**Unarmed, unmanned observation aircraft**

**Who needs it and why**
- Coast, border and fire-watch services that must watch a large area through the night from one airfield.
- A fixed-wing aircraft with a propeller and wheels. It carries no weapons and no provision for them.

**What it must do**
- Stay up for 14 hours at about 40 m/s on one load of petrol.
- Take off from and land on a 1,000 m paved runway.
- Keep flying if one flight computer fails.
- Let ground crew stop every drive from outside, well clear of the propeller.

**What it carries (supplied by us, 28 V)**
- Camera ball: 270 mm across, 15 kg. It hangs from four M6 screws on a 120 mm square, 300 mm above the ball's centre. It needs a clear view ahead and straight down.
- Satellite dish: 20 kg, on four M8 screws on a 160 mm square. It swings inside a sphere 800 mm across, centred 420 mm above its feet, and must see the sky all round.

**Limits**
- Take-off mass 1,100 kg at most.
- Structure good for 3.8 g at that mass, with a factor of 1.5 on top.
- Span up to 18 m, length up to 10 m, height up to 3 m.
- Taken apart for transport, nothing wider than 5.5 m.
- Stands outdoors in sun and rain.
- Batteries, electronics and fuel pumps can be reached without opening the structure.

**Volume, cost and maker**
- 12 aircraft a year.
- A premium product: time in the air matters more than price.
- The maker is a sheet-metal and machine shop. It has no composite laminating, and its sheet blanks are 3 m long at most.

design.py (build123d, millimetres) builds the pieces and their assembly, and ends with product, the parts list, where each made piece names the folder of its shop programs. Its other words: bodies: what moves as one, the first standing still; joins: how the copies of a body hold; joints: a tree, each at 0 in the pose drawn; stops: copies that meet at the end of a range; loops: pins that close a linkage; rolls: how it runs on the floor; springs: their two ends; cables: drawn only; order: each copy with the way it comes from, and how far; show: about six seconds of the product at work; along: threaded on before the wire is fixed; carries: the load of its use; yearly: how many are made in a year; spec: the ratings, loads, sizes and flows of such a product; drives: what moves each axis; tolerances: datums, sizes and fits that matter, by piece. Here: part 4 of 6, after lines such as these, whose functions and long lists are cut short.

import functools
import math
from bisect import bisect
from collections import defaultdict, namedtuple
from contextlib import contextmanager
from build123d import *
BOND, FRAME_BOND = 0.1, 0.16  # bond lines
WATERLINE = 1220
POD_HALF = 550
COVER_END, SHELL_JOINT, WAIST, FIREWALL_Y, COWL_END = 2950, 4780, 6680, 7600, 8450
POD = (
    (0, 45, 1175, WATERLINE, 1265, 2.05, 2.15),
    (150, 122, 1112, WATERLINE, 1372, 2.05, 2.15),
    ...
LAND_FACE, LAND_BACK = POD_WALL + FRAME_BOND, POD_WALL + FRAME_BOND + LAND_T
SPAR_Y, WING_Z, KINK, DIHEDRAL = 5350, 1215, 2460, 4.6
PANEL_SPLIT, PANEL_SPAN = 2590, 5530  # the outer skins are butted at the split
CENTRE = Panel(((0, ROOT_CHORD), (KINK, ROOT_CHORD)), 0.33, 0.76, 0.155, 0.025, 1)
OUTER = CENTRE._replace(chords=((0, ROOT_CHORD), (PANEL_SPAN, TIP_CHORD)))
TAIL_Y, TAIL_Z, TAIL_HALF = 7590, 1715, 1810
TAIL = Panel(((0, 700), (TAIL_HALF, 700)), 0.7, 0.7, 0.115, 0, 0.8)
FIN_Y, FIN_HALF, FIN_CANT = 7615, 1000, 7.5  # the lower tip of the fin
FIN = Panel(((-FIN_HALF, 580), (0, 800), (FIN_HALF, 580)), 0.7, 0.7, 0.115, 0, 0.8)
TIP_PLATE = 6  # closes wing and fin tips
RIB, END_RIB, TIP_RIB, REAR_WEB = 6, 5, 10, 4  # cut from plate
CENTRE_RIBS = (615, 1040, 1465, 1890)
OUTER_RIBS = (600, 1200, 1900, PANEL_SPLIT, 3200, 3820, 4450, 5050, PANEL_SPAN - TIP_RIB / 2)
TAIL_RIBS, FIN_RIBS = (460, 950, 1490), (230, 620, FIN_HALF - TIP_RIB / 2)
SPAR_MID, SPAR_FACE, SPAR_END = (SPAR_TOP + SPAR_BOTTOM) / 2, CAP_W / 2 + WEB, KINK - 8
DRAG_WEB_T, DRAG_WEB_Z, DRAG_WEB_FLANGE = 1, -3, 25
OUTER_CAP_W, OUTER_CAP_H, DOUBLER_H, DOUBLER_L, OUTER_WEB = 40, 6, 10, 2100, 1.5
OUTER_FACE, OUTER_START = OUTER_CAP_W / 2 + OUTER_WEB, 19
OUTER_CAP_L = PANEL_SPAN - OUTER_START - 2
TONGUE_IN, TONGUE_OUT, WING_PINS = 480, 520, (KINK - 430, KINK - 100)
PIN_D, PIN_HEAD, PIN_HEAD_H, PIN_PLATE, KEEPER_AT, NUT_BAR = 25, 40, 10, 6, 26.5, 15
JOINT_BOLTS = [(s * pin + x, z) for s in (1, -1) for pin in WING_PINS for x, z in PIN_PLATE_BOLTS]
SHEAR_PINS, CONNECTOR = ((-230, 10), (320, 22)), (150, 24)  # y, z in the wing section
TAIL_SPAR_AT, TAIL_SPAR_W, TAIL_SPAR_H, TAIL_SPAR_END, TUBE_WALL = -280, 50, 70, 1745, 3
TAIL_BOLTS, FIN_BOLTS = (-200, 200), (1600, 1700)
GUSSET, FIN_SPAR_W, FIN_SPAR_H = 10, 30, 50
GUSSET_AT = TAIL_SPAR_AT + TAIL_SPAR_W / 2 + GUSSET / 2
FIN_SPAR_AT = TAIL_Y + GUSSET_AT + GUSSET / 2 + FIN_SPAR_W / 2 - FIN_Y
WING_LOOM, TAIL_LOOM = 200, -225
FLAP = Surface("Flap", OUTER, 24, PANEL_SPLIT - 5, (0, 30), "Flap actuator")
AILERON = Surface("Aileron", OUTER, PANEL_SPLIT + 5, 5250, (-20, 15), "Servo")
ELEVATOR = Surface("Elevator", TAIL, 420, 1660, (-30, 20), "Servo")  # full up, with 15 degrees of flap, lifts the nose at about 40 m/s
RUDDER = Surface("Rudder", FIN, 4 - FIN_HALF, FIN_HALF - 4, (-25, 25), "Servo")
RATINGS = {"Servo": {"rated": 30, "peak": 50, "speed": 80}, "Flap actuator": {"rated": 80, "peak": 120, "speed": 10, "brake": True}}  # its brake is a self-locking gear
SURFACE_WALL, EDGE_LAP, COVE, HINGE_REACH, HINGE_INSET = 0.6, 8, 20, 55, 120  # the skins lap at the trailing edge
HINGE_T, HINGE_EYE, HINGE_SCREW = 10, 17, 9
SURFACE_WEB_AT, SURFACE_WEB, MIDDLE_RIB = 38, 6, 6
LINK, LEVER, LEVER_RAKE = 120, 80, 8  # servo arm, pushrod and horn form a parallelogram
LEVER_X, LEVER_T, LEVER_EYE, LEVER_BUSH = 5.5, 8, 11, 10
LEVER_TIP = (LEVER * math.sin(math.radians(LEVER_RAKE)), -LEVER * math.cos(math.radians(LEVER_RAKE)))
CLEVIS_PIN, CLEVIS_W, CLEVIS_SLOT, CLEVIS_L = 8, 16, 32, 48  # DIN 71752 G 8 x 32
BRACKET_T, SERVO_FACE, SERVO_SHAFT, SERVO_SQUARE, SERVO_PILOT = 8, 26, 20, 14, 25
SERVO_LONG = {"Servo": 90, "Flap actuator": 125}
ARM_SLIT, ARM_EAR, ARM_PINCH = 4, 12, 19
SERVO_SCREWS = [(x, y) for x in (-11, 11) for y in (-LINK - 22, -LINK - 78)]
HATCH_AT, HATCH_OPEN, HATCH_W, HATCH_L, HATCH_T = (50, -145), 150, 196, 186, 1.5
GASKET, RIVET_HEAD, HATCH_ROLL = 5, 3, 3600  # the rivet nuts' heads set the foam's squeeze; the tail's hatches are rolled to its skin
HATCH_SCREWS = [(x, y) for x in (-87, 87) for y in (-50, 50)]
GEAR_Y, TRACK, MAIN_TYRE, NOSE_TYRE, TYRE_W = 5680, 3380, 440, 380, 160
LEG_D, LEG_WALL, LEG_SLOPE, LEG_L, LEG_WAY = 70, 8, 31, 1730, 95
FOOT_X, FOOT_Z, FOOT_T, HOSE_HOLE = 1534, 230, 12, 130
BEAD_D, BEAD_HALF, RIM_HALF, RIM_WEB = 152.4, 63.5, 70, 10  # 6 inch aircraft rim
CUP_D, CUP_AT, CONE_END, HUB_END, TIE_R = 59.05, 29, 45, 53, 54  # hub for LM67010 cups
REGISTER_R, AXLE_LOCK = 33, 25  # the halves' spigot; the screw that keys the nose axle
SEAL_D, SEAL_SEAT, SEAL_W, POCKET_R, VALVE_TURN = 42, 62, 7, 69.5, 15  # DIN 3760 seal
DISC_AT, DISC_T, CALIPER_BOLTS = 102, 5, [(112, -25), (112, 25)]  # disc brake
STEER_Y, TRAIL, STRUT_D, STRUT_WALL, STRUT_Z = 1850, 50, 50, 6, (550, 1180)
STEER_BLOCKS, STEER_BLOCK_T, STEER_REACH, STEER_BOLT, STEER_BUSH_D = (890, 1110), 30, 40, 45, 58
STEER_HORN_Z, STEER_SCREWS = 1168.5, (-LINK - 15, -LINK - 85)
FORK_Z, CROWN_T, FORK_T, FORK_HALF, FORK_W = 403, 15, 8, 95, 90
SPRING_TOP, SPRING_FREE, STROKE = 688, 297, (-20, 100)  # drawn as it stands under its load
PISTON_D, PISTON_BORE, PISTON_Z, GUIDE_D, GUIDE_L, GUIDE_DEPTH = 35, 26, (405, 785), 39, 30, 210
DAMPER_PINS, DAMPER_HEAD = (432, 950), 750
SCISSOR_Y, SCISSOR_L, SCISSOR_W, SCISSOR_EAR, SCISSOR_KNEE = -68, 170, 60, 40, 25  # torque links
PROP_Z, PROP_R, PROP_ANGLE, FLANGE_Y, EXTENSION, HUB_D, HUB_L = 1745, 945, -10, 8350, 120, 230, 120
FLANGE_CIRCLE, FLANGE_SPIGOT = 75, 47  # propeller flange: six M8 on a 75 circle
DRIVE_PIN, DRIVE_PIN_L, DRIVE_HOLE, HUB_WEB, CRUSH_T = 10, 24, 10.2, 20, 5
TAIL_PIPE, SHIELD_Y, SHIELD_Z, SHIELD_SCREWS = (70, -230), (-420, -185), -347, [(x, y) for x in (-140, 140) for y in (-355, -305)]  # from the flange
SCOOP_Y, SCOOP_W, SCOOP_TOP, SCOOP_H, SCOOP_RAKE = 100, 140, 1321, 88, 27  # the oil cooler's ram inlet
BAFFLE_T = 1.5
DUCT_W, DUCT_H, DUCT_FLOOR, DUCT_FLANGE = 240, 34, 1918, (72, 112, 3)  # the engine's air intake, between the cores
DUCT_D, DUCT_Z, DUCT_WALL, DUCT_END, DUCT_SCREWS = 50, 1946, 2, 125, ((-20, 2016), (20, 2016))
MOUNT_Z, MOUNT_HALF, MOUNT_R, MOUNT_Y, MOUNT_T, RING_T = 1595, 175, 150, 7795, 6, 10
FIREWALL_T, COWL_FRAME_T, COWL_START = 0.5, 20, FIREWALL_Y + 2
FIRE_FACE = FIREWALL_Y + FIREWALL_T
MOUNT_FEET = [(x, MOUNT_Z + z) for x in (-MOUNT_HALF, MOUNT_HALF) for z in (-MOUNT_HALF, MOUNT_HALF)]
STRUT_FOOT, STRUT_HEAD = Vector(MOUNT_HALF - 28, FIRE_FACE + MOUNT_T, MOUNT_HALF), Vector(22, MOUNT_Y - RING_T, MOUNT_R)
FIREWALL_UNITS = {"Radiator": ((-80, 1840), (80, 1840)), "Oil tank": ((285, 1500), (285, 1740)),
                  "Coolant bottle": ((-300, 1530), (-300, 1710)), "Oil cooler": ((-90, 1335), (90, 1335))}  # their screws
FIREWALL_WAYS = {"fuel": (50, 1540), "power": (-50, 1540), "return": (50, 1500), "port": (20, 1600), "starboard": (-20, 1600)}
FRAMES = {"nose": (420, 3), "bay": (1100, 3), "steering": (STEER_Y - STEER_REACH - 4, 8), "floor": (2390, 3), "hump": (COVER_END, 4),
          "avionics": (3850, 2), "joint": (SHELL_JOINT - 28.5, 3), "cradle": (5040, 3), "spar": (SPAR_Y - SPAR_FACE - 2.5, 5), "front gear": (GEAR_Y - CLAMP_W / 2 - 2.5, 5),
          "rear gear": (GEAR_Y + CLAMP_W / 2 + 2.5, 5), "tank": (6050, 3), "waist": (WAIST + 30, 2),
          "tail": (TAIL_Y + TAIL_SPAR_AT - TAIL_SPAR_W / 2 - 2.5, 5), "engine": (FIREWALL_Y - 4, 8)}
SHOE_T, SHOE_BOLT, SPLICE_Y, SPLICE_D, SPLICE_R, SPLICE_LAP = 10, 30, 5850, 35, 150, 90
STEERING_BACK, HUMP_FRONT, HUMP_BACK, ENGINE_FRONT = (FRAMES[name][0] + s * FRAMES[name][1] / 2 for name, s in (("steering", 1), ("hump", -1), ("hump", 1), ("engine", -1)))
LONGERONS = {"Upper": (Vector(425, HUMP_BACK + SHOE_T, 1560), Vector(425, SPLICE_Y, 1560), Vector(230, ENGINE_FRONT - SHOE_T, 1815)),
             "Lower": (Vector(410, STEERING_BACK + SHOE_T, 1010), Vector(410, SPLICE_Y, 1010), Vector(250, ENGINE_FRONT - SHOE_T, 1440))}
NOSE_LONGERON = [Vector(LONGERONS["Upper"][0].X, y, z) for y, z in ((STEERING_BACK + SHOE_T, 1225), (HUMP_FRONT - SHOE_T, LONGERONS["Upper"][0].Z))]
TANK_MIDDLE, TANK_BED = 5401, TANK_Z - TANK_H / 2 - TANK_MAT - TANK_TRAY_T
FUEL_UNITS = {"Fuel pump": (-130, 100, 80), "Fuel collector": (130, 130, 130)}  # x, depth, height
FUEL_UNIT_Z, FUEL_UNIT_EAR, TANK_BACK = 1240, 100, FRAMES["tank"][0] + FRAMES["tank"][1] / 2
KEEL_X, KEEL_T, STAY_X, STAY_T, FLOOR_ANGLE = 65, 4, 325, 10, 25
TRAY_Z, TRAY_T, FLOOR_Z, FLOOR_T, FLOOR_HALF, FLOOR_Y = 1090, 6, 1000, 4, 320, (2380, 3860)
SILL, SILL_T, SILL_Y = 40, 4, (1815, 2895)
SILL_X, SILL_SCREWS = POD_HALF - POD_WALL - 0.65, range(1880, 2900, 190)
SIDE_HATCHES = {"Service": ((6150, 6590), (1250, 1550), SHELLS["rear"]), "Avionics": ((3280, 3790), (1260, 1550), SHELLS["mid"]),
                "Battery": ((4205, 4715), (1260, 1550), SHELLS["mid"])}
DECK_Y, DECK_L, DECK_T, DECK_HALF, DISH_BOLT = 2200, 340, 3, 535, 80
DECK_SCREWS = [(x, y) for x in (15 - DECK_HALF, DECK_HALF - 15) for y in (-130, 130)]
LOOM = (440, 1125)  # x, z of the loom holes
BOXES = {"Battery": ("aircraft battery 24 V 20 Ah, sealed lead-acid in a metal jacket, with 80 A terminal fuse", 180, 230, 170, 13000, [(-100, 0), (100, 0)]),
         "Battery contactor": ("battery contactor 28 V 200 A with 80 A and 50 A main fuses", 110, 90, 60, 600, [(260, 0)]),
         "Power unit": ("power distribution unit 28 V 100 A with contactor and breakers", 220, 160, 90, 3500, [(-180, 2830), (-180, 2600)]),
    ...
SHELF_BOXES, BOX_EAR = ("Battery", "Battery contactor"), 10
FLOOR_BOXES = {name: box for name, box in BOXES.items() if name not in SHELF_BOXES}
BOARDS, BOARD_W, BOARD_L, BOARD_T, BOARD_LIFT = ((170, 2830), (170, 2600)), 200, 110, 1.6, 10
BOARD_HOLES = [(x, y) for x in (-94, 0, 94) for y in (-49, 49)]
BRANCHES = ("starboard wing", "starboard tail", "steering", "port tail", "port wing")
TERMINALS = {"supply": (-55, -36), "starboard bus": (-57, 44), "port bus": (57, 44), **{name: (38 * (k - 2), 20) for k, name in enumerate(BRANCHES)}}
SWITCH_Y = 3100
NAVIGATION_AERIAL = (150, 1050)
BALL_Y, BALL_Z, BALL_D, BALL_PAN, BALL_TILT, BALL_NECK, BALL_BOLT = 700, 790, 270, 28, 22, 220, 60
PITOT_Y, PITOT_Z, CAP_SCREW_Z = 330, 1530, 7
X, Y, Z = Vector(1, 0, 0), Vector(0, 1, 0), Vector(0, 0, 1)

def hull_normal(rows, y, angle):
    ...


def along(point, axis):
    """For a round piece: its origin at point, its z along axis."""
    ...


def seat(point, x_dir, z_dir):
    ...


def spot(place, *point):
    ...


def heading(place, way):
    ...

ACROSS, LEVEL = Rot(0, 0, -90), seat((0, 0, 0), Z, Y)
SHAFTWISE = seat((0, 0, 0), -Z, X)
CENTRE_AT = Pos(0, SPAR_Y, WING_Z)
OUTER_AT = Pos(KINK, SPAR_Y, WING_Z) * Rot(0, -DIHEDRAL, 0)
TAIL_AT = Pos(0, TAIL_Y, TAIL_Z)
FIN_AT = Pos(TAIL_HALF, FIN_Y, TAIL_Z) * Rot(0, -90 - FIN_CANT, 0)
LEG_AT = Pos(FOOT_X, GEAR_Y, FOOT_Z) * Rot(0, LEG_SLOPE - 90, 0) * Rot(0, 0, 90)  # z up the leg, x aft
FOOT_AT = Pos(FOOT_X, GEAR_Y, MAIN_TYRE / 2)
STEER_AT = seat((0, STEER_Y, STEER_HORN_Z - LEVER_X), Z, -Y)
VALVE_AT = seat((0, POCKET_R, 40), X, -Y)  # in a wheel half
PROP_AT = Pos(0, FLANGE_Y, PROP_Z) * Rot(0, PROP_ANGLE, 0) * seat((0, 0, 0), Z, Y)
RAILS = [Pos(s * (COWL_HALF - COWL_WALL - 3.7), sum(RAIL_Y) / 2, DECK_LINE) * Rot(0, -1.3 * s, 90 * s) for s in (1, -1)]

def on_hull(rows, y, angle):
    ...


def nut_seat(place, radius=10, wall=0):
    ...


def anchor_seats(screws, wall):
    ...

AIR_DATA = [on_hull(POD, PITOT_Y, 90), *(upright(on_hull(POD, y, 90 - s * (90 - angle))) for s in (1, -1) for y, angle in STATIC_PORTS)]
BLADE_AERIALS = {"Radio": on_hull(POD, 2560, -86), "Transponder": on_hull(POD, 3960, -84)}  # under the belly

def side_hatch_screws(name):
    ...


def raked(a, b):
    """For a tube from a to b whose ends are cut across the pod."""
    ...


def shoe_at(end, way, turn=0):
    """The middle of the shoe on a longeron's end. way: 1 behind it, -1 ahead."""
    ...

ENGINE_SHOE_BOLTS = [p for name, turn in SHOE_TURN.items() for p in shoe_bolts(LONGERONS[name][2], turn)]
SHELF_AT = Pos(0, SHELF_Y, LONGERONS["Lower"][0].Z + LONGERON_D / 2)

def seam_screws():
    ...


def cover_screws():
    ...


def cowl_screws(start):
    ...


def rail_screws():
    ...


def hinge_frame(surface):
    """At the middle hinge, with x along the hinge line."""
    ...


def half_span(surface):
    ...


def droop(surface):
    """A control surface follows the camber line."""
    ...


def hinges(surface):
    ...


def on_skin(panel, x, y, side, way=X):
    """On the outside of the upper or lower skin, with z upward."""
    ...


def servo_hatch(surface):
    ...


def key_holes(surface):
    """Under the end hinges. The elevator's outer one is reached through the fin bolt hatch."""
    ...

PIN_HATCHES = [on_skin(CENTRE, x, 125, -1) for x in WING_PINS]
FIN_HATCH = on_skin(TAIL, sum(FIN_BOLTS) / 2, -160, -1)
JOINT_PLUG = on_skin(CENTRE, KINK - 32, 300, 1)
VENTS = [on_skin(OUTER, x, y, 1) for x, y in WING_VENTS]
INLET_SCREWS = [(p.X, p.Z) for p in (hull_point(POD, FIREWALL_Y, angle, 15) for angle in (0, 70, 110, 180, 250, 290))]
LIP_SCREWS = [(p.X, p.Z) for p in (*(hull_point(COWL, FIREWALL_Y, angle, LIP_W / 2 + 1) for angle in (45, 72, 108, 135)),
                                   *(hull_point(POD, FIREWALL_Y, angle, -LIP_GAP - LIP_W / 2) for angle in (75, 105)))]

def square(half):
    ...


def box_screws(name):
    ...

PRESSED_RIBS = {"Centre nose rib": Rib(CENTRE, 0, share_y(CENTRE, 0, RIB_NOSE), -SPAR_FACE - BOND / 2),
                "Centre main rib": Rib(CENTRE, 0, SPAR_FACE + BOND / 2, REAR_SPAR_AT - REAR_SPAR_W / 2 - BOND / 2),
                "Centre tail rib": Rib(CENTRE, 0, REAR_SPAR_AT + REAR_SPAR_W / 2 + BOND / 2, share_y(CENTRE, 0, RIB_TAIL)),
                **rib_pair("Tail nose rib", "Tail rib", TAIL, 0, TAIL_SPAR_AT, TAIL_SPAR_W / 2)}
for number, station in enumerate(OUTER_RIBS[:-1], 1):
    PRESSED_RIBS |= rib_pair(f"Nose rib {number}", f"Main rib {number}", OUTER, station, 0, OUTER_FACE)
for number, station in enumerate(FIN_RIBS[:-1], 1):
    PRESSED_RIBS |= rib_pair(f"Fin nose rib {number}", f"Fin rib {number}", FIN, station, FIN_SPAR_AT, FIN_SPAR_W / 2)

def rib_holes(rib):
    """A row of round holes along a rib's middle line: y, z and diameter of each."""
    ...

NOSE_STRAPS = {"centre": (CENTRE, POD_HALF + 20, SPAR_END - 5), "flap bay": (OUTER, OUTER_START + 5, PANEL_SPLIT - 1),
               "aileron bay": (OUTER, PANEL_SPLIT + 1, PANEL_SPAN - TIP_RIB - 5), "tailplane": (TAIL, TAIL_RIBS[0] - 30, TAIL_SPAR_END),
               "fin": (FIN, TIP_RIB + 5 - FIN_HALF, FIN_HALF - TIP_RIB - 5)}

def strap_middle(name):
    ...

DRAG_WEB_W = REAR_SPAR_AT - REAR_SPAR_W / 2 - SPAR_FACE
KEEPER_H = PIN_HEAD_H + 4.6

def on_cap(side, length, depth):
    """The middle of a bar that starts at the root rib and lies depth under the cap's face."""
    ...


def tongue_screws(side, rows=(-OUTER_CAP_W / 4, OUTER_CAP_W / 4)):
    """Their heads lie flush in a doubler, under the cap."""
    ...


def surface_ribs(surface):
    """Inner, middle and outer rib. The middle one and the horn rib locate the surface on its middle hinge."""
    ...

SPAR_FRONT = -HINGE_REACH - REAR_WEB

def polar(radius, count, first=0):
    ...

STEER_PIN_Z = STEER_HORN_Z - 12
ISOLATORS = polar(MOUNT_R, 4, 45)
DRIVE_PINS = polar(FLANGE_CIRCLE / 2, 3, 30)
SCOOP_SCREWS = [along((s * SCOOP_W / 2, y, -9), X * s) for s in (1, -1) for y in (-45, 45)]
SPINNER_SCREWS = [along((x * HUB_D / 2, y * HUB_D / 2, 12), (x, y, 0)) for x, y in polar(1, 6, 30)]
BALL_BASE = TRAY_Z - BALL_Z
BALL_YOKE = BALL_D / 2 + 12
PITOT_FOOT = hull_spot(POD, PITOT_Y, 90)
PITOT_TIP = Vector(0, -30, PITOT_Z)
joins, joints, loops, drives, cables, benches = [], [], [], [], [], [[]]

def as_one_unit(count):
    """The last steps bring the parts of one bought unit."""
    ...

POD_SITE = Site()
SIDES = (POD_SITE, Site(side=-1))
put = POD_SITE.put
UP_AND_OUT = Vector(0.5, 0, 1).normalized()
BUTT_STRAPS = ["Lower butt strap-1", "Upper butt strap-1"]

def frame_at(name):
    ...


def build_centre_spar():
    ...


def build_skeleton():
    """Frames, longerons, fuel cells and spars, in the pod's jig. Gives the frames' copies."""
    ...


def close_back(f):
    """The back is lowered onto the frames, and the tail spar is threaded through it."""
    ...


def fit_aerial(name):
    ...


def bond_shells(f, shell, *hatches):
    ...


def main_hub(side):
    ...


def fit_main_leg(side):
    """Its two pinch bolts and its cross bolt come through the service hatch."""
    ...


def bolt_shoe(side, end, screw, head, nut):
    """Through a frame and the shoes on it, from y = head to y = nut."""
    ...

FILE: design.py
def close_pod(f):
    bond_shells(f, "tail")
    bond_shells(f, "rear", "Service")
    for side in SIDES:
        fit_main_leg(side)
    bond_shells(f, "mid", "Avionics", "Battery")
    for name, shells in (("Front", ["mid"]), ("Rear", ["rear", "tail"])):
        put(f"{name} keel strap", way=-Z, travel=100, glue=[f"{side.hand} {shell} shell-1" for side in SIDES for shell in shells])
    put("Master switch", on_hull(POD, SWITCH_Y, 180), travel=100)
    put("Ring nut M22", nut_seat(on_hull(POD, SWITCH_Y, 180), 14), path=[X * 60, Y * -300])
    with POD_SITE.aside("nose", -Y, 1200):
        tub = put("Nose tub", glue=BUTT_STRAPS[:1] + f["floor"])
        for name in ("nose", "bay", "steering"):
            f[name] = put(f"{name.capitalize()} frame", frame_at(name), travel=450, glue=tub)
        for side in SIDES:
            side.put("Sill", Pos(SILL_X, sum(SILL_Y) / 2, WATERLINE - SILL / 2) * Rot(0, 0, 90), glue=tub)
            side.put("Keel plate", Pos(KEEL_X, 0, 0), travel=450, glue=f["bay"] + f["steering"])
        put("Camera tray", Pos(0, 0, TRAY_Z + TRAY_T / 2) * LEVEL, path=[Y * 40, Z * 500], glue=f["nose"] + f["bay"])
        put("Navigation aerial", Pos(*NAVIGATION_AERIAL, TRAY_Z + TRAY_T))
        put("Thin nut M12", along((*NAVIGATION_AERIAL, TRAY_Z), -Z), path=[Z * -20, X * 150, Z * 400])
        with POD_SITE.aside("nose deck", Z, 400):
            deck = put("Nose deck", glue=tub + f["nose"])
            land = put("Cover land", way=-Z, travel=400, glue=deck)
            put("Anchor nut M4", *anchor_seats(seam_screws(), LAND_BACK), glue=land)
            put("Cover seal", glue=deck)
    for side in SIDES:
        front = LONGERONS["Lower"][0]
        bolt_shoe(side, front, "Screw M8x30", STEERING_BACK - FRAMES["steering"][1], front.Y)
    fit_aerial("Radio")
    put("Arch seal", travel=800, glue=BUTT_STRAPS[1:])
    return f


def build_floor(f):
    top = FLOOR_Z + FLOOR_T
    with POD_SITE.aside("floor", path=[Z * 300, Y * -1000, Z * 800]):
        floor = put("Floor", Pos(0, 0, FLOOR_Z + FLOOR_T / 2) * LEVEL, glue=f["floor"] + f["hump"] + f["avionics"])
        for side in SIDES:
            side.put("Floor angle", Pos(FLOOR_HALF, sum(FLOOR_Y) / 2, top) * Rot(0, 0, 90), glue=floor)
        screws = [p for name in FLOOR_BOXES for p in box_screws(name)]
        put("Clinch nut M5", *(along((x, y, FLOOR_Z), -Z) for x, y in screws), press=floor)
        for name, box in FLOOR_BOXES.items():
            put(name, *(Pos(x, y, top) for x, y in box[-1]), travel=200)
        put("Screw M5x12", *(Pos(x, y, top + 4) for x, y in screws), travel=200)
        for place in BOARDS:
            board = POD_SITE.at(Pos(*place, top))
            board.put("Board spacer", *(Pos(x, y) for x, y in BOARD_HOLES), travel=200)
            board.put("Junction board", Pos(0, 0, BOARD_LIFT), travel=200)
            board.put("Screw M3x16", *(Pos(x, y, BOARD_LIFT + BOARD_T) for x, y in BOARD_HOLES), travel=200)


def fit_batteries():
    """Through their hatch."""
    shelf = POD_SITE.at(SHELF_AT)
    for name in SHELF_BOXES:
        for x, y in BOXES[name][-1]:
            shelf.put(name, Pos(x, y, DECK_T), path=[Z * 290, X * 750])
        shelf.put("Screw M5x12", *(Pos(x, y, DECK_T + 4) for x, y in box_screws(name)), travel=200)
    for name in SIDE_HATCHES:
        put(f"{name} hatch", way=X, travel=150)
        put("Panel screw", *side_hatch_screws(name), travel=25)

def build_wheel(site, name, carrier, tyre, braked):
    """site: in the middle of the wheel, z along the axle."""
    faces = (Location(), Rot(180, 0, 0))
    site.put(tyre, body=name)
    halves = [site.put(f"{which} wheel half", face, travel=120, body=name) for which, face in zip(("Outer", "Inner"), faces)]
    valve = Rot(0, 0, VALVE_TURN * site.side) * VALVE_AT  # the valve belongs to the inner tube, and goes through the rim from outside
    site.put("Tyre valve", valve, path=[heading(valve, Z) * 8, Z * 60], body=name, press=halves[0])
    ties = [along((x, y, -RIM_WEB), -Z) for x, y in polar(TIE_R, 6)]
    site.put("Disc spacer" if braked else "Screw M8x35", *ties, travel=120, body=name)
    if braked:
        site.put("Brake disc", Pos(0, 0, -DISC_AT - DISC_T / 2) * LEVEL, way=-Z, body=name)
        site.put("Screw M8x130", *(along((x, y, -DISC_AT - DISC_T), -Z) for x, y in polar(TIE_R, 6)), travel=140, body=name)
    site.put("Lock nut M8", *(Pos(x, y, RIM_WEB) for x, y in polar(TIE_R, 6)), travel=100, body=name)
    site.put("Cone spacer", Pos(0, 0, -CUP_AT), travel=120, body=carrier)  # it sets the bearings' play, so that the axle nut is drawn tight
    for face, half in zip(faces, halves):
        site.put("Bearing cup", face, travel=90, body=name, press=half)
        site.put("Bearing cone", face, body=carrier)
        as_one_unit(2)
        site.put("Grease seal", face * Pos(0, 0, HUB_END - SEAL_W), travel=90, body=name, press=half)
    site.hinge(name, carrier, (0, 0, 0), Z)


def fit_main_wheel(side):
    name, hub, foot = f"{side.hand.lower()} wheel", main_hub(side), side.at(FOOT_AT)
    with hub.aside(name, Z, 200):
        build_wheel(hub, name, "airframe", "Main tyre", True)
    hub.put("Seal sleeve", Pos(0, 0, CONE_END))
    hub.put("Axle nut", Pos(0, 0, CONE_END + 12))
    foot.put("Brake caliper", Pos(FOOT_T, 0, 0) * SHAFTWISE, way=Y, travel=160)
    foot.put("Screw M8x25", *(along((0, y, z), -X) for y, z in CALIPER_BOLTS))


def bush_lever(site, held, body):
    site.put("Lever bush", along((LEVER_X, *LEVER_TIP), X), travel=20, body=body, press=held)


def pin_joint(site, middle, length, body):
    """A shoulder screw along x, with its nut."""
    site.put(f"Shoulder screw 8x{length}", along(middle + X * length / 2, X), travel=length + 20, body=body)
    site.put("Lock nut M6", along(middle - X * length / 2, -X), travel=20, body=body)


def fit_servo(site, name, unit="Servo"):
    """On its bracket. site: the frame of the hinge that it drives."""
    shaftwise, body = site.at(SHAFTWISE), f"{name} servo"
    parts = shaftwise.put(f"{unit} case") + shaftwise.put(f"{unit} shaft", Pos(0, -LINK, 0), body=body)
    as_one_unit(2)
    shaftwise.put("Screw M4x16", *(along((x, y, SERVO_FACE - BRACKET_T), -Z) for x, y in SERVO_SCREWS))
    with site.aside(f"{name} arm", -X, 60):
        arm = site.put("Servo arm", Pos(LEVER_X + LEVER_T / 2, -LINK, 0), body=body, clamp=parts[1:])
        bush_lever(site.at(Pos(0, -LINK, 0)), arm, body)
    site.put("Screw M4x25", along((LEVER_X + LEVER_T / 2, -LINK - ARM_EAR, ARM_PINCH), -Y), body=body)
    site.put("Wide washer M6", along((LEVER_X, -LINK, 0), -X), body=body)
    site.put("Screw M6x12", along((LEVER_X - 1.6, -LINK, 0), -X), body=body)
    return parts


def link_up(site, name, servo, travel, unit="Servo"):
    """The pushrod from the servo's arm to the horn, and the joints that it makes."""
    arm, pushrod = f"{name} servo", f"{name} pushrod"
    horn_eye = Vector(LEVER_X + LEVER_T / 2, *LEVER_TIP)
    arm_eye = horn_eye - Y * LINK
    with site.aside(pushrod, -Z, 60):  # neutral is set in the servo
        site.put("Pushrod", along((horn_eye + arm_eye) / 2, Y), body=pushrod)
        site.put("Clevis", seat(horn_eye, X, -Y), way=Y, body=pushrod)
        site.put("Clevis", seat(arm_eye, X, Y), way=-Y, body=pushrod)
    for eye in (horn_eye, arm_eye):
        pin_joint(site, eye, CLEVIS_W, pushrod)
    site.hinge(arm, "airframe", (SERVO_FACE, -LINK, 0), -X, range=list(travel))
    site.hinge(pushrod, arm, arm_eye, -X, range=[-travel[1], -travel[0]])
    site.hinge(name, "airframe", (0, 0, 0), -X, range=list(travel))
    loops.append({"between": [pushrod, name], "at": site.point(*horn_eye), "axis": site.way(X)})
    drives.append({"joint": arm, "by": servo, **RATINGS[unit]})


def fit_torque_links(site, steer, slide):
    """They carry the steering from the strut to the fork."""
    top, foot = (Vector(0, SCISSOR_Y, z + CROWN_T / 2) for z in (SPRING_TOP, FORK_Z))
    fold, *ends = (math.acos(((top - foot).Z - rise) / (2 * SCISSOR_L)) for rise in (0, *STROKE))
    knee = (top + foot) / 2 - Y * SCISSOR_L * math.sin(fold)
    for name, on, pivot, s in (("upper torque link", steer, top, 1), ("lower torque link", slide, foot, -1)):
        site.put("Torque link", seat(pivot, (X * s).cross(knee - pivot), knee - pivot), way=-Y, body=name)
        pin_joint(site, pivot, SCISSOR_W, name)
        site.hinge(name, on, pivot, X * -s, range=[round(math.degrees(end - fold), 2) for end in ends])
    pin_joint(site, knee, SCISSOR_KNEE, "upper torque link")
    loops.append({"between": ["upper torque link", "lower torque link"], "at": site.point(*knee), "axis": site.way(X)})


def build_nose_gear():
    site, steer, slide = POD_SITE.at(Pos(0, STEER_Y, 0)), "nose steering", "nose spring"
    low, high = Pos(0, 0, STEER_BLOCKS[0] + STEER_BLOCK_T) * Rot(0, 180, 0), Pos(0, 0, STEER_BLOCKS[1])
    for name, place in (("lower", low), ("upper", high)):
        with site.aside(f"{name} steering bearing", Z, 500):
            site.put("Steering bush", place * along((0, 0, STEER_BLOCK_T), -Z), way=heading(place, Z), press=site.put("Steering block", place))
    site.put("Screw M8x20", *(along((s * STEER_BOLT, -STEER_REACH - FRAMES["steering"][1], z + STEER_BLOCK_T / 2), -Y) for s in (1, -1) for z in STEER_BLOCKS))
    hub = site.at(seat((0, TRAIL, NOSE_TYRE / 2), Y, X))
    with site.aside("nose leg", -Z, 400):
        strut = site.put("Nose strut", Pos(0, 0, STRUT_Z[0]), body=steer)
        site.put("Spring seat", Pos(0, 0, SPRING_TOP + CROWN_T / 2) * LEVEL, way=-Z, travel=200, body=steer, weld=strut)
        site.put("Strut collar", Pos(0, 0, STEER_BLOCKS[0] - 16.1), travel=400, body=steer, weld=strut)
        for depth in (GUIDE_DEPTH, GUIDE_L):
            site.put("Guide bush", Pos(0, 0, STRUT_Z[0] + depth - GUIDE_L), way=-Z, travel=depth + 20, body=steer, press=strut)
        site.put("Wiper", Pos(0, 0, STRUT_Z[0]), way=-Z, body=steer, press=strut)
        with site.aside("nose fork", -Z, 450):
            crown = site.put("Fork crown", Pos(0, 0, FORK_Z + CROWN_T / 2) * LEVEL, body=slide)
            site.put("Fork cheek", *(Pos(s * (FORK_HALF + FORK_T / 2), 0, FORK_Z) for s in (1, -1)), way=-Z, body=slide, weld=crown)
            piston = site.put("Nose piston", Pos(0, 0, PISTON_Z[0]), body=slide, weld=crown)
            damper = site.put("Damper body", travel=400, body=steer) + site.put("Damper rod", body=slide)
            as_one_unit(2)
            site.put("Lower damper pin", along((-PISTON_D / 2, 0, DAMPER_PINS[0]), X), body=slide, press=piston + damper[1:])
            site.put("Nose spring", Pos(0, 0, FORK_Z + CROWN_T), travel=600, body=steer)
        site.put("Upper damper pin", along((-22.5, 0, DAMPER_PINS[1]), X), body=steer, press=strut + damper[:1])
        fit_torque_links(site, steer, slide)
        with site.aside("nose wheel", -Z, 300):
            build_wheel(hub, "nose wheel", slide, "Nose tyre", False)
            hub.put("Nose wheel spacer", Pos(0, 0, CONE_END), Rot(180, 0, 0) * Pos(0, 0, CONE_END), body=slide)
        hub.put("Nose axle", way=-Z, travel=260, body=slide)
        hub.put("Screw M6x16", along((0, AXLE_LOCK, -FORK_HALF - FORK_T - 8), -Z), body=slide)
        hub.put("Axle nut", Pos(0, 0, FORK_HALF + FORK_T), body=slide)
    drive = POD_SITE.at(STEER_AT)
    with site.aside("steering horn", Z, 150):
        collar = site.put("Steering collar", Pos(0, 0, STEER_PIN_Z - 12), body=steer)
        drive.put("Steering horn", Pos(LEVER_X + LEVER_T / 2, 0, 0), way=X, body=steer, weld=collar)
    site.put("Steering pin", along((-35, 0, STEER_PIN_Z), X), travel=90, body=steer, press=collar + strut)
    with site.aside("steering servo", Z, 200):
        drive.put("Steering bracket", seat((SERVO_FACE, 0, STEER_REACH), Y, -X))
        servo = fit_servo(drive, steer)
    drive.put("Screw M5x16", *(along((-12, y, STEER_REACH - BRACKET_T), -Z) for y in STEER_SCREWS))
    link_up(drive, steer, servo, (-30, 30))
    joints.append({"name": slide, "type": "slide", "on": steer, "moves": slide, "at": site.point(0, 0, STRUT_Z[0] + 80), "axis": [0, 0, 1], "range": list(STROKE)})


def build_surface(panel_site, surface, fixed_ribs):
    """The hinge spar on the fixed ribs, and on it a control surface and its servo. Gives the copies of spar and servo."""
    site, name, kind = panel_site.at(hinge_frame(surface)), f"{panel_site.hand} {surface.name}".lower(), surface.name
    panel = surface.panel
    drooped = site.at(droop(surface))
    ribs = [f"{kind} {k} rib" for k in (("inner", "middle", "outer") if panel is OUTER else ("end", "middle", "end"))]
    skins = [f"{kind} skin {hand}" for hand in "AB"[::site.side]] if panel is OUTER else [f"{kind} skin"] * 2
    far = half_span(surface) + 60

    def thread_hinge(k):
        place = Pos(hinges(surface)[k], 0, 0)
        with site.aside(f"{name} hinge {k + 1}", X if k == 2 else -X, far):
            site.put("Hinge bush", place * along((-HINGE_T / 2, 0, 0), X), press=site.put("Hinge bracket", place))

    def thread_rib(k):
        return drooped.put(ribs[k], Pos(surface_ribs(surface)[k], 0, 0), way=X if k == 2 else -X, travel=far, body=name, glue=tube)
    spar = site.put(f"{kind} hinge spar", Pos(0, -HINGE_REACH - REAR_WEB / 2, 0) * ACROSS, path=[X * 100, Y * 60] if surface is ELEVATOR else [Y * 60], glue=fixed_ribs)
    with site.aside(name, Y, 150):
        tube = site.put(f"{kind} torque tube", along((-half_span(surface), 0, 0), X), body=name)
        held = drooped.put(f"{kind} horn rib", Pos(LEVER_X + LEVER_T / 2, 0, 0), way=X, travel=far, body=name, glue=tube)
        bush_lever(site, held, name)
        for k in (1, 0, 2):
            thread_hinge(k)
            held += thread_rib(k)
        held += drooped.put(f"{kind} web", Pos(0, SURFACE_WEB_AT + SURFACE_WEB / 2, 0) * ACROSS, travel=80, body=name, glue=held)
        upper = drooped.put(skins[0], body=name, glue=held)
        drooped.put(skins[1], Rot(0, 180, 0), way=-Z, travel=120, body=name, glue=held + upper)
    with site.aside(f"{name} servo", -Z, 150):
        site.put("Servo bracket", seat((SERVO_FACE, SPAR_FRONT, 0), -Z, -X))
        servo = fit_servo(site, name, surface.unit)
    site.put("Screw M5x16", *(along((x, SPAR_FRONT, s * HINGE_SCREW), -Y) for x in hinges(surface)[::2] for s in (1, -1)), travel=25)
    site.put("Screw M5x20", *(along((0, SPAR_FRONT - BRACKET_T, s * HINGE_SCREW), -Y) for s in (1, -1)), travel=25)
    return spar, servo


def close_hatch(panel_site, panel, hatch, skin, piece):
    site, rolled = panel_site.at(hatch), panel in (TAIL, FIN)
    gap = RIVET_HEAD + BOND + 0.2 * rolled
    for x, y in HATCH_SCREWS:
        rim = [spot(hatch, x, y + dy, 0) for dy in (-4, 4)]
        sag = min((on_skin(panel, p.X, p.Y, -1).position - p).dot(heading(hatch, Z)) for p in rim)
        site.put("Rivet nut M4", along((x, y, sag - BOND), -Z), crimp=[skin])  # set with a bulge behind the skin, which is not drawn
    site.put("Hatch gasket", Pos(0, 0, 0.7 * panel.wall - GASKET / 2) * LEVEL, way=-Z, travel=80)
    site.put(piece, Pos(0, 0, -gap) if rolled else Pos(0, 0, -gap - HATCH_T / 2) * LEVEL, way=-Z, travel=80)
    site.put("Panel screw", *(along((x, y, rolled * (abs(y) - 3) ** 2 / (2 * HATCH_ROLL) - gap - HATCH_T), -Z) for x, y in HATCH_SCREWS))


def finish_surface(site, surface, skin, servo):
    skin = f"{site.hand} {skin} skin-1"
    close_hatch(site, surface.panel, servo_hatch(surface), skin, "Servo hatch" if surface.panel is OUTER else f"{site.hand} tail servo hatch")
    site.put("Key hole plug", *(hole * Rot(180, 0, 0) for hole in key_holes(surface)), press=[skin])
    link_up(site.at(hinge_frame(surface)), f"{site.hand} {surface.name}".lower(), servo, surface.travel, surface.unit)


def lay_skin(site, name, strap, way, travel, held):
    """A nose strap is set in the jig, and the first skin is bonded onto it and the ribs. Gives both copies."""
    handed = NOSE_STRAPS[strap][0] is OUTER
    lining = site.put(f"{site.hand} {strap} nose strap" if handed else f"{strap.capitalize()} nose strap", strap_middle(strap), way=-Y, travel=40)
    return site.put(name, way=way, travel=travel, glue=held + lining), lining


def build_centre_wing(side, webs):
    site = side.at(CENTRE_AT)
    ribs = site.put("Centre nose rib", *(Pos(x, 0, 0) for x in CENTRE_RIBS), way=-Y, glue=webs[0])
    for x in CENTRE_RIBS:
        ribs += site.put("Centre main rib", Pos(x, 0, 0), way=Z, travel=200, glue=webs[1] + ["Centre rear spar-1"])
    ribs += site.put("Centre tail rib", *(Pos(x, 0, 0) for x in CENTRE_RIBS), way=Y, glue=["Centre rear spar-1"])
    end = site.put("Centre end rib", Pos(SPAR_END + END_RIB / 2, 0, 0), way=X, glue=[*webs[0], *webs[1], "Centre rear spar-1"])
    site.put("Shear pin", *(along((SPAR_END + END_RIB, y, z), X) for y, z in SHEAR_PINS))
    site.put("Lock nut M10", *(along((SPAR_END, y, z), -X) for y, z in SHEAR_PINS))
    site.put("Drag web", *(Pos((a + b) / 2, SPAR_FACE + DRAG_WEB_W / 2, DRAG_WEB_Z) for a, b in zip(CENTRE_RIBS, CENTRE_RIBS[1:])), travel=200, glue=webs[1] + ["Centre rear spar-1"])
    for s, web in zip((-1, 1), webs):
        site.put("Pin plate", *(Pos(x, s * (SPAR_FACE + PIN_PLATE / 2), SPAR_MID) * ACROSS for x in WING_PINS), way=Y * s, glue=web)
    for s, piece in ((1, "Screw M8x70"), (-1, "Lock nut M8")):
        site.put(piece, *(along((x, s * (SPAR_FACE + PIN_PLATE), SPAR_MID + z), Y * s) for x, z in JOINT_BOLTS if x > 0), travel=80)
    upper, strap = lay_skin(site, f"{site.hand} centre upper skin", "centre", UP_AND_OUT, 200, ribs + end + ["Centre spar cap-1"])
    site.put(f"{site.hand} centre lower skin", way=-Z, travel=100, glue=ribs + end + strap)
    site.put("Joint plug", JOINT_PLUG, press=upper)


def build_outer_wing(side):
    site, centre = side.at(OUTER_AT), side.at(CENTRE_AT)
    with centre.aside(f"{side.hand} outer wing", X, TONGUE_IN + 60):
        tongues, doublers, caps = [], [], []  # bonded on jig pins, as are the centre spar's plates, so that the wing pins' holes line up
        for s in (-1, 1):
            tongues += centre.put("Spar tongue", Pos(KINK, s * OUTER_CAP_W / 4, 0) * ACROSS, way=Y, glue=tongues[:])
        for s in (-1, 1):
            screwed_end_inboard = Rot(90 - 90 * s, 0, 90 - 90 * side.side)
            doublers += site.put("Spar doubler", on_cap(s, DOUBLER_L, OUTER_CAP_H + DOUBLER_H / 2) * screwed_end_inboard, glue=tongues)
            site.put("Sunk screw M6x20", *(screw * Pos(0, 0, -BOND) for screw in tongue_screws(s)), travel=30)
            caps += site.put("Outer spar cap", on_cap(s, OUTER_CAP_L, OUTER_CAP_H / 2), way=Z * s, glue=doublers[-1:])
        webs = {(bay, s): site.put(f"{bay.name} bay spar web", Pos(0, s * (OUTER_FACE - OUTER_WEB / 2), 0) * ACROSS, way=Y * s, glue=caps + doublers * (bay is FLAP))
                for bay in (FLAP, AILERON) for s in (-1, 1)}
        root = site.put("Root rib", Pos(OUTER_START - END_RIB / 2, 0, 0), way=heading(Rot(0, DIHEDRAL, 0), -X), travel=TONGUE_IN + 60, glue=webs[FLAP, -1] + webs[FLAP, 1])
        site.put("Wing connector", along((OUTER_START - END_RIB, *CONNECTOR), -X))  # its plug is worked through the outer pin's hatch; drawn mated, as one piece
        site.put("Ring nut M22", along((OUTER_START, *CONNECTOR), X))
        noses, mains = {}, {}
        for k, x in enumerate(OUTER_RIBS, 1):
            bay = FLAP if x <= PANEL_SPLIT else AILERON
            hand = f"{side.hand} " * (x == PANEL_SPLIT)
            noses[x] = site.put(f"{hand}nose rib {k}".capitalize(), Pos(x, 0, 0), way=-Y, glue=webs[bay, -1])[0]
            mains[x] = site.put(f"{hand}main rib {k}".capitalize(), Pos(x, 0, 0), way=Y, glue=webs[bay, 1])[0]
        bays = {FLAP: [x for x in OUTER_RIBS if x <= PANEL_SPLIT], AILERON: [x for x in OUTER_RIBS if x >= PANEL_SPLIT]}
        hung = {bay: build_surface(site, bay, [mains[x] for x in stations]) for bay, stations in bays.items()}
        for (bay, stations), vent in zip(bays.items(), VENTS):
            spar, servo = hung[bay]
            ribs = [rib[x] for rib in (noses, mains) for x in stations] + (root if bay is FLAP else []) + spar
            upper, strap = lay_skin(site, f"{site.hand} {bay.name.lower()} bay upper skin", f"{bay.name.lower()} bay", Z, 200, ribs + caps[1:])
            site.put(f"{site.hand} {bay.name.lower()} bay lower skin", way=-Z, travel=200, glue=ribs + caps[:1] + strap)
            site.put("Wing vent", vent, press=upper)
            finish_surface(site, bay, f"{bay.name.lower()} bay lower", servo)
        site.put("Wing tip plate", Pos(PANEL_SPAN + TIP_PLATE / 2, 0, 0), way=X, glue=[noses[OUTER_RIBS[-1]], mains[OUTER_RIBS[-1]]])
    for x, hatch in zip(WING_PINS, PIN_HATCHES):
        face, way_in = centre.at(seat((x, SPAR_FACE + PIN_PLATE, SPAR_MID), X, Y)), [Z * 125, Y * 200]
        face.put("Wing pin", path=way_in)
        face.put("Pin keeper", *(Pos(s * KEEPER_AT, 0) for s in (1, -1)), path=way_in)
        face.put("Screw M6x20", *(Pos(s * KEEPER_AT, 0, KEEPER_H) for s in (1, -1)), path=way_in)
        close_hatch(centre, CENTRE, hatch, f"{side.hand} centre lower skin-1", "Joint hatch")


def build_tail(side):
    site, fin = side.at(TAIL_AT), side.at(FIN_AT)
    ribs = site.put("Tail rib", *(Pos(x, 0, 0) for x in TAIL_RIBS), travel=100, glue=["Tail spar-1"])
    wall = TAIL_SPAR_AT + TAIL_SPAR_W / 2 - TUBE_WALL
    site.put("Nut bar", Pos(sum(FIN_BOLTS) / 2, wall - NUT_BAR / 2, 0) * ACROSS, way=X, travel=220, glue=["Tail spar-1"])
    hinge_spar, servo = build_surface(site, ELEVATOR, [*ribs, f"Tail stay-{SIDES.index(side) + 1}"])
    ribs += hinge_spar + site.put("Tail nose rib", *(Pos(x, 0, 0) for x in TAIL_RIBS), travel=100, glue=["Tail spar-1"])
    _, strap = lay_skin(site, f"{site.hand} tailplane upper skin", "tailplane", UP_AND_OUT, 400, ribs)
    site.put(f"{site.hand} tailplane lower skin", path=[Vector(30, 0, -45), Z * -60, Vector(40, 0, -60)], glue=ribs + strap)
    finish_surface(site, ELEVATOR, "tailplane lower", servo)
    with site.aside(f"{side.hand} fin", X, 320):
        spar = fin.put("Fin spar", Pos(0, FIN_SPAR_AT, 0))
        site.put("Fin gusset", Pos(TAIL_HALF, GUSSET_AT, 0) * ACROSS, way=-Y, glue=spar)
        ribs = [fin.put(f"Fin rib {k}", Pos(s * x, 0, 0), way=X * s, travel=FIN_HALF - x + 40, glue=spar)[0] for k, x in enumerate(FIN_RIBS, 1) for s in (1, -1)]
        hinge_spar, servo = build_surface(fin, RUDDER, ribs)
        noses = [fin.put(f"Fin nose rib {k}", Pos(s * x, 0, 0), way=-Y, glue=spar)[0] for k, x in enumerate(FIN_RIBS[:-1], 1) for s in (1, -1)]
        ribs = hinge_spar + noses + ribs
        _, strap = lay_skin(fin, "Fin inner skin", "fin", heading(FIN_AT.inverse(), -X), 300, ribs)
        fin.put(f"{site.hand} fin outer skin", way=-Z, travel=150, glue=ribs + strap)
        finish_surface(fin, RUDDER, "fin outer", servo)
        for s, rib in zip((1, -1), ribs[-2:]):
            fin.put("Fin tip plate", Pos(s * (FIN_HALF + TIP_PLATE / 2), 0, 0), way=X * s, glue=[rib])
    site.put("Screw M8x25", *(along((x, GUSSET_AT + GUSSET / 2, 0), Y) for x in FIN_BOLTS), path=[Y * 100, Z * -150])
    close_hatch(site, TAIL, FIN_HATCH, f"{side.hand} tailplane lower skin-1", "Fin bolt hatch")


def build_firewall():
    put("Firewall", Pos(0, FIREWALL_Y + FIREWALL_T / 2, 0) * ACROSS, way=Y)
    put("Inlet frame", Pos(0, FIRE_FACE + COWL_FRAME_T / 2, 0) * ACROSS, way=Y)
    put("Screw M5x30", *(along((x, FIRE_FACE + COWL_FRAME_T, z), Y) for x, z in INLET_SCREWS))
    put("Screw M8x30", *(along((x, FIRE_FACE, z), Y) for x, z in ENGINE_SHOE_BOLTS))
    put("Lock nut M8", *(along((x, ENGINE_FRONT - SHOE_T, z), -Y) for x, z in ENGINE_SHOE_BOLTS), travel=13)
    put("Firewall grommet", *(along((x, FIRE_FACE, z), Y) for x, z in FIREWALL_WAYS.values()), snap=["Firewall-1"])
    with POD_SITE.aside("engine mount", Y, 300):  # TIG welded in a jig
        hoop = put("Mount ring", Pos(0, MOUNT_Y - RING_T / 2, MOUNT_Z) * ACROSS)
        for turn in range(0, 360, 90):
            corner = POD_SITE.at(Pos(0, 0, MOUNT_Z) * Rot(0, turn, 0))
            ends = [(STRUT_FOOT, STRUT_HEAD), [Vector(p.Z, p.Y, p.X) for p in (STRUT_FOOT, STRUT_HEAD)]]
            struts = corner.put("Mount strut", *(raked(a, b) for a, b in ends), way=-Y, weld=hoop)
            corner.put("Mount foot", Pos(MOUNT_HALF, FIRE_FACE + MOUNT_T / 2, MOUNT_HALF) * ACROSS, way=-Y, weld=struts)
    put("Screw M10x30", *(along((x, FIRE_FACE + MOUNT_T, z), Y) for x, z in MOUNT_FEET), travel=300)
    put("Lock nut M10", *(along((x, FIREWALL_Y - FRAMES["engine"][1], z), -Y) for x, z in MOUNT_FEET))


def build_inlet():
    site, back = POD_SITE.at(seat((0, FIRE_FACE, 0), X, -Y)), -COWL_FRAME_T - BAFFLE_T
    with site.aside("inlet lip", Y, 250):
        lip = site.put("Inlet lip")
        site.put("Insert M4", *(along((x, z, 0), -Z) for x, z in LIP_SCREWS), press=lip)
    put("Scoop baffle", Pos(0, FIRE_FACE + COWL_FRAME_T + BAFFLE_T / 2, 0) * ACROSS, way=Y)
    site.put("Screw M4x30", *(along((x, z, back), -Z) for x, z in LIP_SCREWS))
    site.put("Induction duct", travel=180)
    site.put("Panel screw", *(Pos(x, z, DUCT_FLANGE[2] - COWL_FRAME_T) for x, z in DUCT_SCREWS))
    site.put("Lock nut M4", *(along((x, z, back), -Z) for x, z in DUCT_SCREWS))


def build_power_plant():
    for name, screws in FIREWALL_UNITS.items():
        put(name, Pos(0, FIRE_FACE, 0), way=Y, travel=300)
        put("Screw M6x12", *(along((x, FIRE_FACE + 3, z), Y) for x, z in screws), travel=300)
    scoop, spin = POD_SITE.at(Pos(0, FIRE_FACE + SCOOP_Y, SCOOP_TOP)), POD_SITE.at(PROP_AT)
    scoop.put("Oil scoop", way=-Z)
    scoop.put("Screw M4x8", *SCOOP_SCREWS, travel=20)
    parts = put("Engine", Pos(0, FLANGE_Y, PROP_Z), way=Y, travel=200) + spin.put("Engine shaft", body="propeller")
    as_one_unit(2)
    put("Screw M10x25", *(along((x, MOUNT_Y - RING_T, MOUNT_Z + z), -Y) for x, z in ISOLATORS))
    shield = POD_SITE.at(Pos(0, FLANGE_Y, PROP_Z + SHIELD_Z - FIREWALL_T))
    shield.put("Heat shield", Rot(0, 0, 90), way=-Z, travel=240)
    shield.put("Screw M6x12", *(along((x, y, 0), -Z) for x, y in SHIELD_SCREWS))
    spin.hinge("propeller", "airframe", (0, 0, -60), Z)
    drives.append({"joint": "propeller", "by": parts, "rated": 310, "peak": 340, "speed": 14300})


def close_engine_bay():
    with POD_SITE.aside("lower cowl", -Z, 500):
        cowl = put("Lower cowl")
        for rail in RAILS:
            put("Cowl rail", rail, way=heading(rail, Y), glue=cowl)
    put("Upper cowl", travel=450)
    put("Panel screw", *cowl_screws(0), *cowl_screws(180), *rail_screws(), travel=25)
    spin = POD_SITE.at(PROP_AT)
    with spin.aside("hub extension", Z, 200):
        spool = spin.put("Hub extension", body="propeller")
        for z, way in ((0, -Z), (EXTENSION, Z)):
            spin.put("Drive pin", *(Pos(x, y, z - DRIVE_PIN_L / 2) for x, y in DRIVE_PINS), way=way, body="propeller", press=spool)
    spin.put("Propeller", Pos(0, 0, EXTENSION), body="propeller")
    crush = spin.at(Pos(0, 0, EXTENSION + HUB_WEB + CRUSH_T))
    crush.put("Crush plate", Pos(0, 0, -CRUSH_T / 2) * LEVEL, way=Z, travel=120, body="propeller")
    crush.put("Lock washer M8", *(Pos(x, y) for x, y in polar(FLANGE_CIRCLE / 2, 6)), travel=120, body="propeller")
    crush.put("Screw M8x160", *(Pos(x, y, 2.5) for x, y in polar(FLANGE_CIRCLE / 2, 6)), travel=280, body="propeller")
    nose = spin.at(Pos(0, 0, EXTENSION + HUB_L))
    nose.put("Spinner plate", body="propeller")
    nose.put("Screw M6x16", *(Pos(x, y, 5) for x, y in polar(80, 3, 60)), body="propeller")
    nose.put("Spinner", body="propeller")
    nose.put("Panel screw", *SPINNER_SCREWS, body="propeller")


def fit_out_nose():
    ball = POD_SITE.at(Pos(0, BALL_Y, BALL_Z))
    pan = ball.at(Rot(0, 0, BALL_PAN))
    tilt = pan.at(Rot(-BALL_TILT, 0, 0))
    with ball.aside("camera", -Z, 200):
        base, yoke, head = ball.put("Camera base"), pan.put("Camera yoke", body="camera pan"), tilt.put("Camera ball", body="camera tilt")
        as_one_unit(3)
        tilt.put("Camera window", along((0, -116, 0), -Y), travel=25, body="camera tilt", glue=head)  # it comes sealed into the bought ball
    ball.put("Screw M6x16", *(Pos(x, y, BALL_BASE + TRAY_T) for x, y in square(BALL_BOLT)))
    pan.hinge("camera pan", "airframe", (0, 0, BALL_YOKE + 20), Z)  # it pans without end, on its own slip ring
    tilt.hinge("camera tilt", "camera pan", (0, 0, 0), X, range=[0, 90 + BALL_TILT])
    drives.append({"joint": "camera pan", "by": base + yoke, "rated": 3, "peak": 6, "speed": 60})
    drives.append({"joint": "camera tilt", "by": yoke + head, "rated": 3, "peak": 6, "speed": 60})
    tip = seat((0, 0, WATERLINE), X, -Y)
    put("Nose cap", tip, glue=["Nose tub-1", "Nose deck-1"])
    put("Nose camera", tip * Pos(0, 0, -45), travel=100)
    put("Set screw M5x16", tip * along((0, -41, CAP_SCREW_Z), -Y))
    put("Pitot tube", Pos(PITOT_FOOT), way=hull_normal(POD, PITOT_Y, 90))
    put("Pitot cover", Pos(PITOT_TIP), way=-Y, travel=120, press=["Pitot tube-1"])  # pushed on by hand
    put("Static port", *(place * Pos(0, 0, 0.1) for place in AIR_DATA[1:]))
    for place in AIR_DATA:
        put("Thin nut M12", nut_seat(place), path=[heading(place, Z) * -90, Y * 900, Z * 800])
    deck = POD_SITE.at(Pos(0, DECK_Y, WATERLINE - SILL / 2 + SILL_T))
    with deck.aside("antenna", Z, 900):
        deck.put("Antenna deck")
        deck.put("Satellite antenna", Pos(0, 0, DECK_T))
        deck.put("Screw M8x20", *(along((x, y, 0), -Z) for x, y in square(DISH_BOLT)))
    deck.put("Screw M4x8", *(Pos(x, y, DECK_T) for x, y in DECK_SCREWS), travel=100)
    front, back = NOSE_LONGERON
    for side in SIDES:  # with the lower longerons they make a truss that carries the nose
        with side.aside(f"{side.hand} nose longeron", path=[Vector(-45, 0, 60), Y * -80, Z * 800]):
            tube = side.put("Nose longeron", raked(front, back))
            for end, s in ((front, -1), (back, 1)):
                side.put("Longeron shoe", shoe_at(end, s), way=Y * s, weld=tube)
        bolt_shoe(side, front, "Screw M8x30", STEERING_BACK - FRAMES["steering"][1], front.Y)
        bolt_shoe(side, back, "Screw M8x40", back.Y, LONGERONS["Upper"][0].Y)
    put("Hump cover", travel=900)
    put("Cover screw", *cover_screws(), travel=25)


spar_webs = build_centre_spar()
pod_frames = build_skeleton()
build_firewall()
close_back(pod_frames)
build_inlet()
build_power_plant()
build_floor(close_pod(pod_frames))
fit_batteries()
build_nose_gear()
close_engine_bay()
for each in SIDES:
    build_centre_wing(each, spar_webs)
    fit_main_wheel(each)
    build_tail(each)
    build_outer_wing(each)
fit_out_nose()


# ======== Looms and hoses ========
# Their clips, spare loops, hose clamps, the firewall's sealant and the edging of the ribs' holes are left out

def lead(d, *corners, finish="black rubber"):
    """A cable through the corners, each rounded."""
    points = [Vector(c) for c in corners]
    through = []
    for k, (a, b) in enumerate(zip(points, points[1:])):
        way, ease = (b - a).normalized(), min(5 * d, 0.48 * (b - a).length)
        through += [["airframe", list(p), list(way)] for p in (a + way * ease * (k > 0), b - way * ease * (k < len(points) - 2))]
    cables.append({"d": d, "finish": finish, "through": through})


def socket(name, k=0, dx=0, rise=1230, dy=0):
    """From a box's socket straight up."""
    *_, h, _, spots = BOXES[name]
    x, y = spots[k]
    return [(x + dx, y + dy, FLOOR_Z + FLOOR_T + h + 12), (x + dx, y + dy, rise)]


def shelf_socket(name, k, dx, high):
    *_, h, _, spots = BOXES[name]
    return [spot(SHELF_AT, spots[k][0] + dx, 0, z) for z in (DECK_T + h + 12, high)]


def terminal(name, rise, k=0):
    x, y = (a + b for a, b in zip(BOARDS[k], TERMINALS[name]))
    return [(x, y, FLOOR_Z + FLOOR_T + BOARD_LIFT + BOARD_T), (x, y, rise)]


def to_servo(site, surface):
    """Along a servo and round its far end into its socket."""
    frame = site.at(hinge_frame(surface))
    end = SERVO_FACE + SERVO_LONG[surface.unit] + 12
    return [frame.point(*p) for p in ((-30, -LINK - 40, 25), (SERVO_FACE, -LINK - 40, 25), (end + 45, -LINK - 15, 25), (end + 45, -LINK - 60, 0), (end, -LINK - 60, 0))]

def through_ribs(site, *picks):
    """Through one hole in each of the outer wing's main ribs, from the root on."""
    ribs = [PRESSED_RIBS[f"Main rib {k + 1}"] for k in range(len(picks))]
    return [site.point(rib.x, *rib_holes(rib)[pick][:2]) for rib, pick in zip(ribs, picks)]


def aft_run(s, dx, dz):
    """Along a wall of the pod from the avionics bay to the waist."""
    x, z = s * (LOOM[0] + dx), LOOM[1] + dz
    return [(x, 3650, z), (x, 5790, z), (s * (250 + 2 * dx), 6000, z), (s * (250 + 2 * dx), 6200, z), (s * (200 + 2 * dx), 6620, z + 70)]


def to_engine(way, d, *run):
    x, z = FIREWALL_WAYS[way]
    lead(d, *run, (x, 7250, z), (x, 7720, z), (x / 2, 7770, z / 2 + 825), (x / 2, FLANGE_Y - 530, z / 2 + 825))


def over_pad(x, s):
    """From the top of a fuel cell out through the window above its pad. s: -1 forward, 1 aft."""
    return [(x, TANK_MIDDLE + s * y, z) for y, z in ((570, 1715), (636, 1650), (715, 1650))]


for each in SIDES:
    s, hand, wing, tailplane, strut_site = each.side, each.hand.lower(), each.at(OUTER_AT), each.at(TAIL_AT), each.at(LEG_AT)
    plug_y, plug_z = SPAR_Y + CONNECTOR[0], WING_Z + CONNECTOR[1]
    lead(8, *terminal(f"{hand} wing", 1150), (s * 400, 3020, 1150), (s * 400, 3650, 1130), (s * 400, 5420, 1130), *((s * x, SPAR_Y + WING_LOOM, plug_z) for x in (430, CENTRE_RIBS[-1] + 80)),
         (s * (KINK - 250), plug_y, plug_z), wing.point(OUTER_START - END_RIB - 60, *CONNECTOR))
    lead(6, *(wing.point(x, CONNECTOR[0] + 5, CONNECTOR[1]) for x in (OUTER_START + 15, 150)), *through_ribs(wing, 1, 1), *to_servo(wing, FLAP))
    lead(6, *(wing.point(x, CONNECTOR[0] - 5, CONNECTOR[1]) for x in (OUTER_START + 15, 150)), *through_ribs(wing, 0, 0, 0, 0, 0, 1), *to_servo(wing, AILERON))
    for surface, dx, dy in ((ELEVATOR, 12, 4), (RUDDER, 4, -4)):
        run = [*terminal(f"{hand} tail", 1180 + dx), (s * (LOOM[0] + dx), 3020, 1180 + dx), *aft_run(s, dx, 8), (s * (220 + dx), TAIL_Y + TAIL_LOOM + dy, 1630),
               tailplane.point(280, TAIL_LOOM + dy, 0), tailplane.point(520, TAIL_LOOM + dy, 0)]
        if surface is ELEVATOR:
            lead(6, *run, tailplane.point(900, -160, 0), tailplane.point(965, -160, 8), *to_servo(tailplane, ELEVATOR))
        else:
            fin_site = each.at(FIN_AT)
            lead(6, *run, tailplane.point(1690, TAIL_LOOM + dy, 0), tailplane.point(1740, -195, 0),
                 fin_site.point(0, -225, 10), fin_site.point(180, -225, 0), *to_servo(fin_site, RUDDER)[2:])
    lead(6, *socket("Brake actuator", s > 0, 0, 1150), (s * 330, 4000, 1150), (s * 330, 4800, 1150), (s * 20, 5100, 1125), (s * 20, GEAR_Y - 60, 1135), strut_site.point(0, -15, LEG_L + 40),
         strut_site.point(0, -15, HOSE_HOLE), strut_site.point(0, 65, HOSE_HOLE), each.point(FOOT_X - 60, GEAR_Y + 190, MAIN_TYRE / 2),
         each.point(FOOT_X + 30, GEAR_Y + 190, MAIN_TYRE / 2), each.point(FOOT_X + 30, GEAR_Y + 135, MAIN_TYRE / 2))  # brake hose, inside the leg
    for n, (unit, k) in enumerate((("Inertial unit", 0), ("Radio", 0), ("Satellite modem", 0), ("Transponder", 0), ("Brake actuator", 0), ("Brake actuator", 1),
                                    ("Inertial unit", 1), ("Inertial unit", 2))):
        level = 1165 + 12 * n + 3 * s
        lead(5, *socket("Flight computer", s > 0, s * (10 * n - 50), level), *socket(unit, k, 15 * s, level)[::-1])
    for k, d in enumerate((4, 4, 5)):  # pressure hose, static hose and aerial lead, teed off at the first inertial unit
        lead(d, *socket("Inertial unit", 0, s * (20 + 8 * k), 1140, 8), *socket("Inertial unit", 1 + (s > 0), s * 8 * (k - 1), 1140, -8)[::-1])
    lead(6, *socket("Power unit", s > 0, 42 * s, 1210), *socket("Flight computer", s > 0, 31 * s, 1210)[::-1])
    lead(5, *socket("Flight computer", s > 0, 49 * s, 1240), *terminal(f"{hand} bus", 1240, s > 0)[::-1])
    to_engine(hand, 8, *socket("Flight computer", s > 0, 60 * s, 1270), *aft_run(s, 10, -8))
    for k, port_at in enumerate(place for place in AIR_DATA[1:] if s * place.position.X > 0):  # main and standby static lines
        lead(4, spot(port_at, 0, 0, -14), spot(port_at, 0, 0, 25 * k - 95), (s * (300 + 8 * k), 1100, 1235), (s * (300 + 8 * k), 1950 + 8 * k, 1235),
             (s * (60 + 8 * k), 2000 + 8 * k, 1150), (s * (30 + 8 * k), 2950, 1150), *socket("Inertial unit", 0, (7 + 15 * k) * s, 1150)[::-1])
steering_socket = spot(STEER_AT, SERVO_FACE + SERVO_LONG["Servo"] + 12, -LINK - 60, 0)
lead(6, *terminal("steering", 1120), (60, 2720, 1120), (60, 1990, 1120), (180, 1980, 1350), (steering_socket.X, STEER_Y, 1350), steering_socket)
lead(5, *socket("Flight computer", 0, 62, 1245), *socket("Flight computer", 1, -62, 1245)[::-1])  # the computers watch each other
lead(5, *socket("Radio", 0, 55, 1255), *socket("Satellite modem", 0, -55, 1255)[::-1])  # pictures go by either link
lead(5, *socket("Radio", 0, 0, 1285), *(spot(BLADE_AERIALS["Radio"], 0, 0, z) for z in (-400, -14)))  # coaxial, as are the next two
lead(5, *socket("Transponder", 0, 0, 1190), *(spot(BLADE_AERIALS["Transponder"], 0, 0, z) for z in (-340, -14)))
lead(5, *socket("Inertial unit", 0, -30, 1135), (-30, 2100, 1135), (NAVIGATION_AERIAL[0], 1930, 1020), *((*NAVIGATION_AERIAL, z) for z in (1020, TRAY_Z - 10)))
for k, (unit, dx) in enumerate((("Satellite modem", 30), ("Radio", -30))):
    level = WATERLINE + 7 * k
    lead(6, *socket("Power unit", k, dx, 1345), *socket(unit, 0, 2 * dx, 1345)[::-1])
    lead(10, *socket("Power unit", k, 70, 1170), *terminal("supply", 1170, k)[::-1], finish="red rubber")
    lead(5, *socket("Power unit", k, -85, level), (-420, SWITCH_Y, level), (45 - POD_HALF, SWITCH_Y, level))  # to the master switch
for branch in BRANCHES:  # each link shares the plug of its branch, so that either board feeds every servo
    lead(6, *terminal(branch, 1060), *terminal(branch, 1060, 1)[::-1])
lead(8, *socket("Satellite modem", 0, 0, 1300), (0, 2600, 1300), (0, DECK_Y + 58, 1320))
lead(8, (0, BALL_Y, TRAY_Z), (0, BALL_Y, 1240), (-250, 1700, 1240), (-250, 1940, 1240), (-70, 2000, 1120), (-50, 2750, 1120), (-100, 3000, 1250), *socket("Radio", 0, 35, 1250)[::-1])
lead(5, (0, 45, WATERLINE), (0, 500, 1260), (-270, 1700, 1255), (-270, 1940, 1255), (-60, 2000, 1100), (-40, 2750, 1100), (-110, 3000, 1270), *socket("Radio", 0, -35, 1270)[::-1])
pitot_stem = [spot(AIR_DATA[0], 0, 0, z) for z in (-14, -90)]
lead(5, *(p + X * 2.5 for p in pitot_stem), (280, 1100, 1250), (280, 1940, 1250), (0, 2000, 1150), *socket("Inertial unit", 0, 0, 1150)[::-1])  # pressure hose
lead(4, *(p - X * 2.5 for p in pitot_stem), (-285, 1100, 1270), (-285, 1940, 1270), (-250, 2000, 1150), *socket("Power unit", 0, -70, 1150)[::-1])  # heater
for k in range(2):
    lead(12, *shelf_socket("Battery", k, 0, 280 - 30 * k), *shelf_socket("Battery contactor", 0, -3 - 13 * k, 280 - 30 * k)[::-1], finish="red rubber")
lead(16, *socket("Power unit", 0, 15, 1330), *shelf_socket("Battery contactor", 0, 11, 305)[::-1], finish="red rubber")
lead(5, *socket("Power unit", 0, 85, 1360), *shelf_socket("Battery contactor", 0, 21, 335)[::-1])  # its coil, which either power unit holds in
lead(10, *socket("Power unit", 1, 15, 1370), *shelf_socket("Battery contactor", 0, 30, 345)[::-1], finish="red rubber")
lead(5, *socket("Power unit", 1, 85, 1380), *shelf_socket("Battery contactor", 0, 39, 355)[::-1])
to_engine("power", 16, *socket("Power unit", 0, -15, 1290), *aft_run(-1, -7, -7))
(pump_x, pump_deep, pump_high), (sump_x, _, sump_high) = FUEL_UNITS.values()
for dx, dz, k in ((-4, 11, 0), (-11, 7, 1)):  # each pump has its own breaker
    lead(5, *socket("Power unit", k, -53 - 8 * k, 1310), *aft_run(-1, dx, dz)[:3], (-250 - 2 * dx, 6200, 1135), *((pump_x - 50 + 30 * k, y, FUEL_UNIT_Z) for y in (6200, TANK_BACK + pump_deep)))
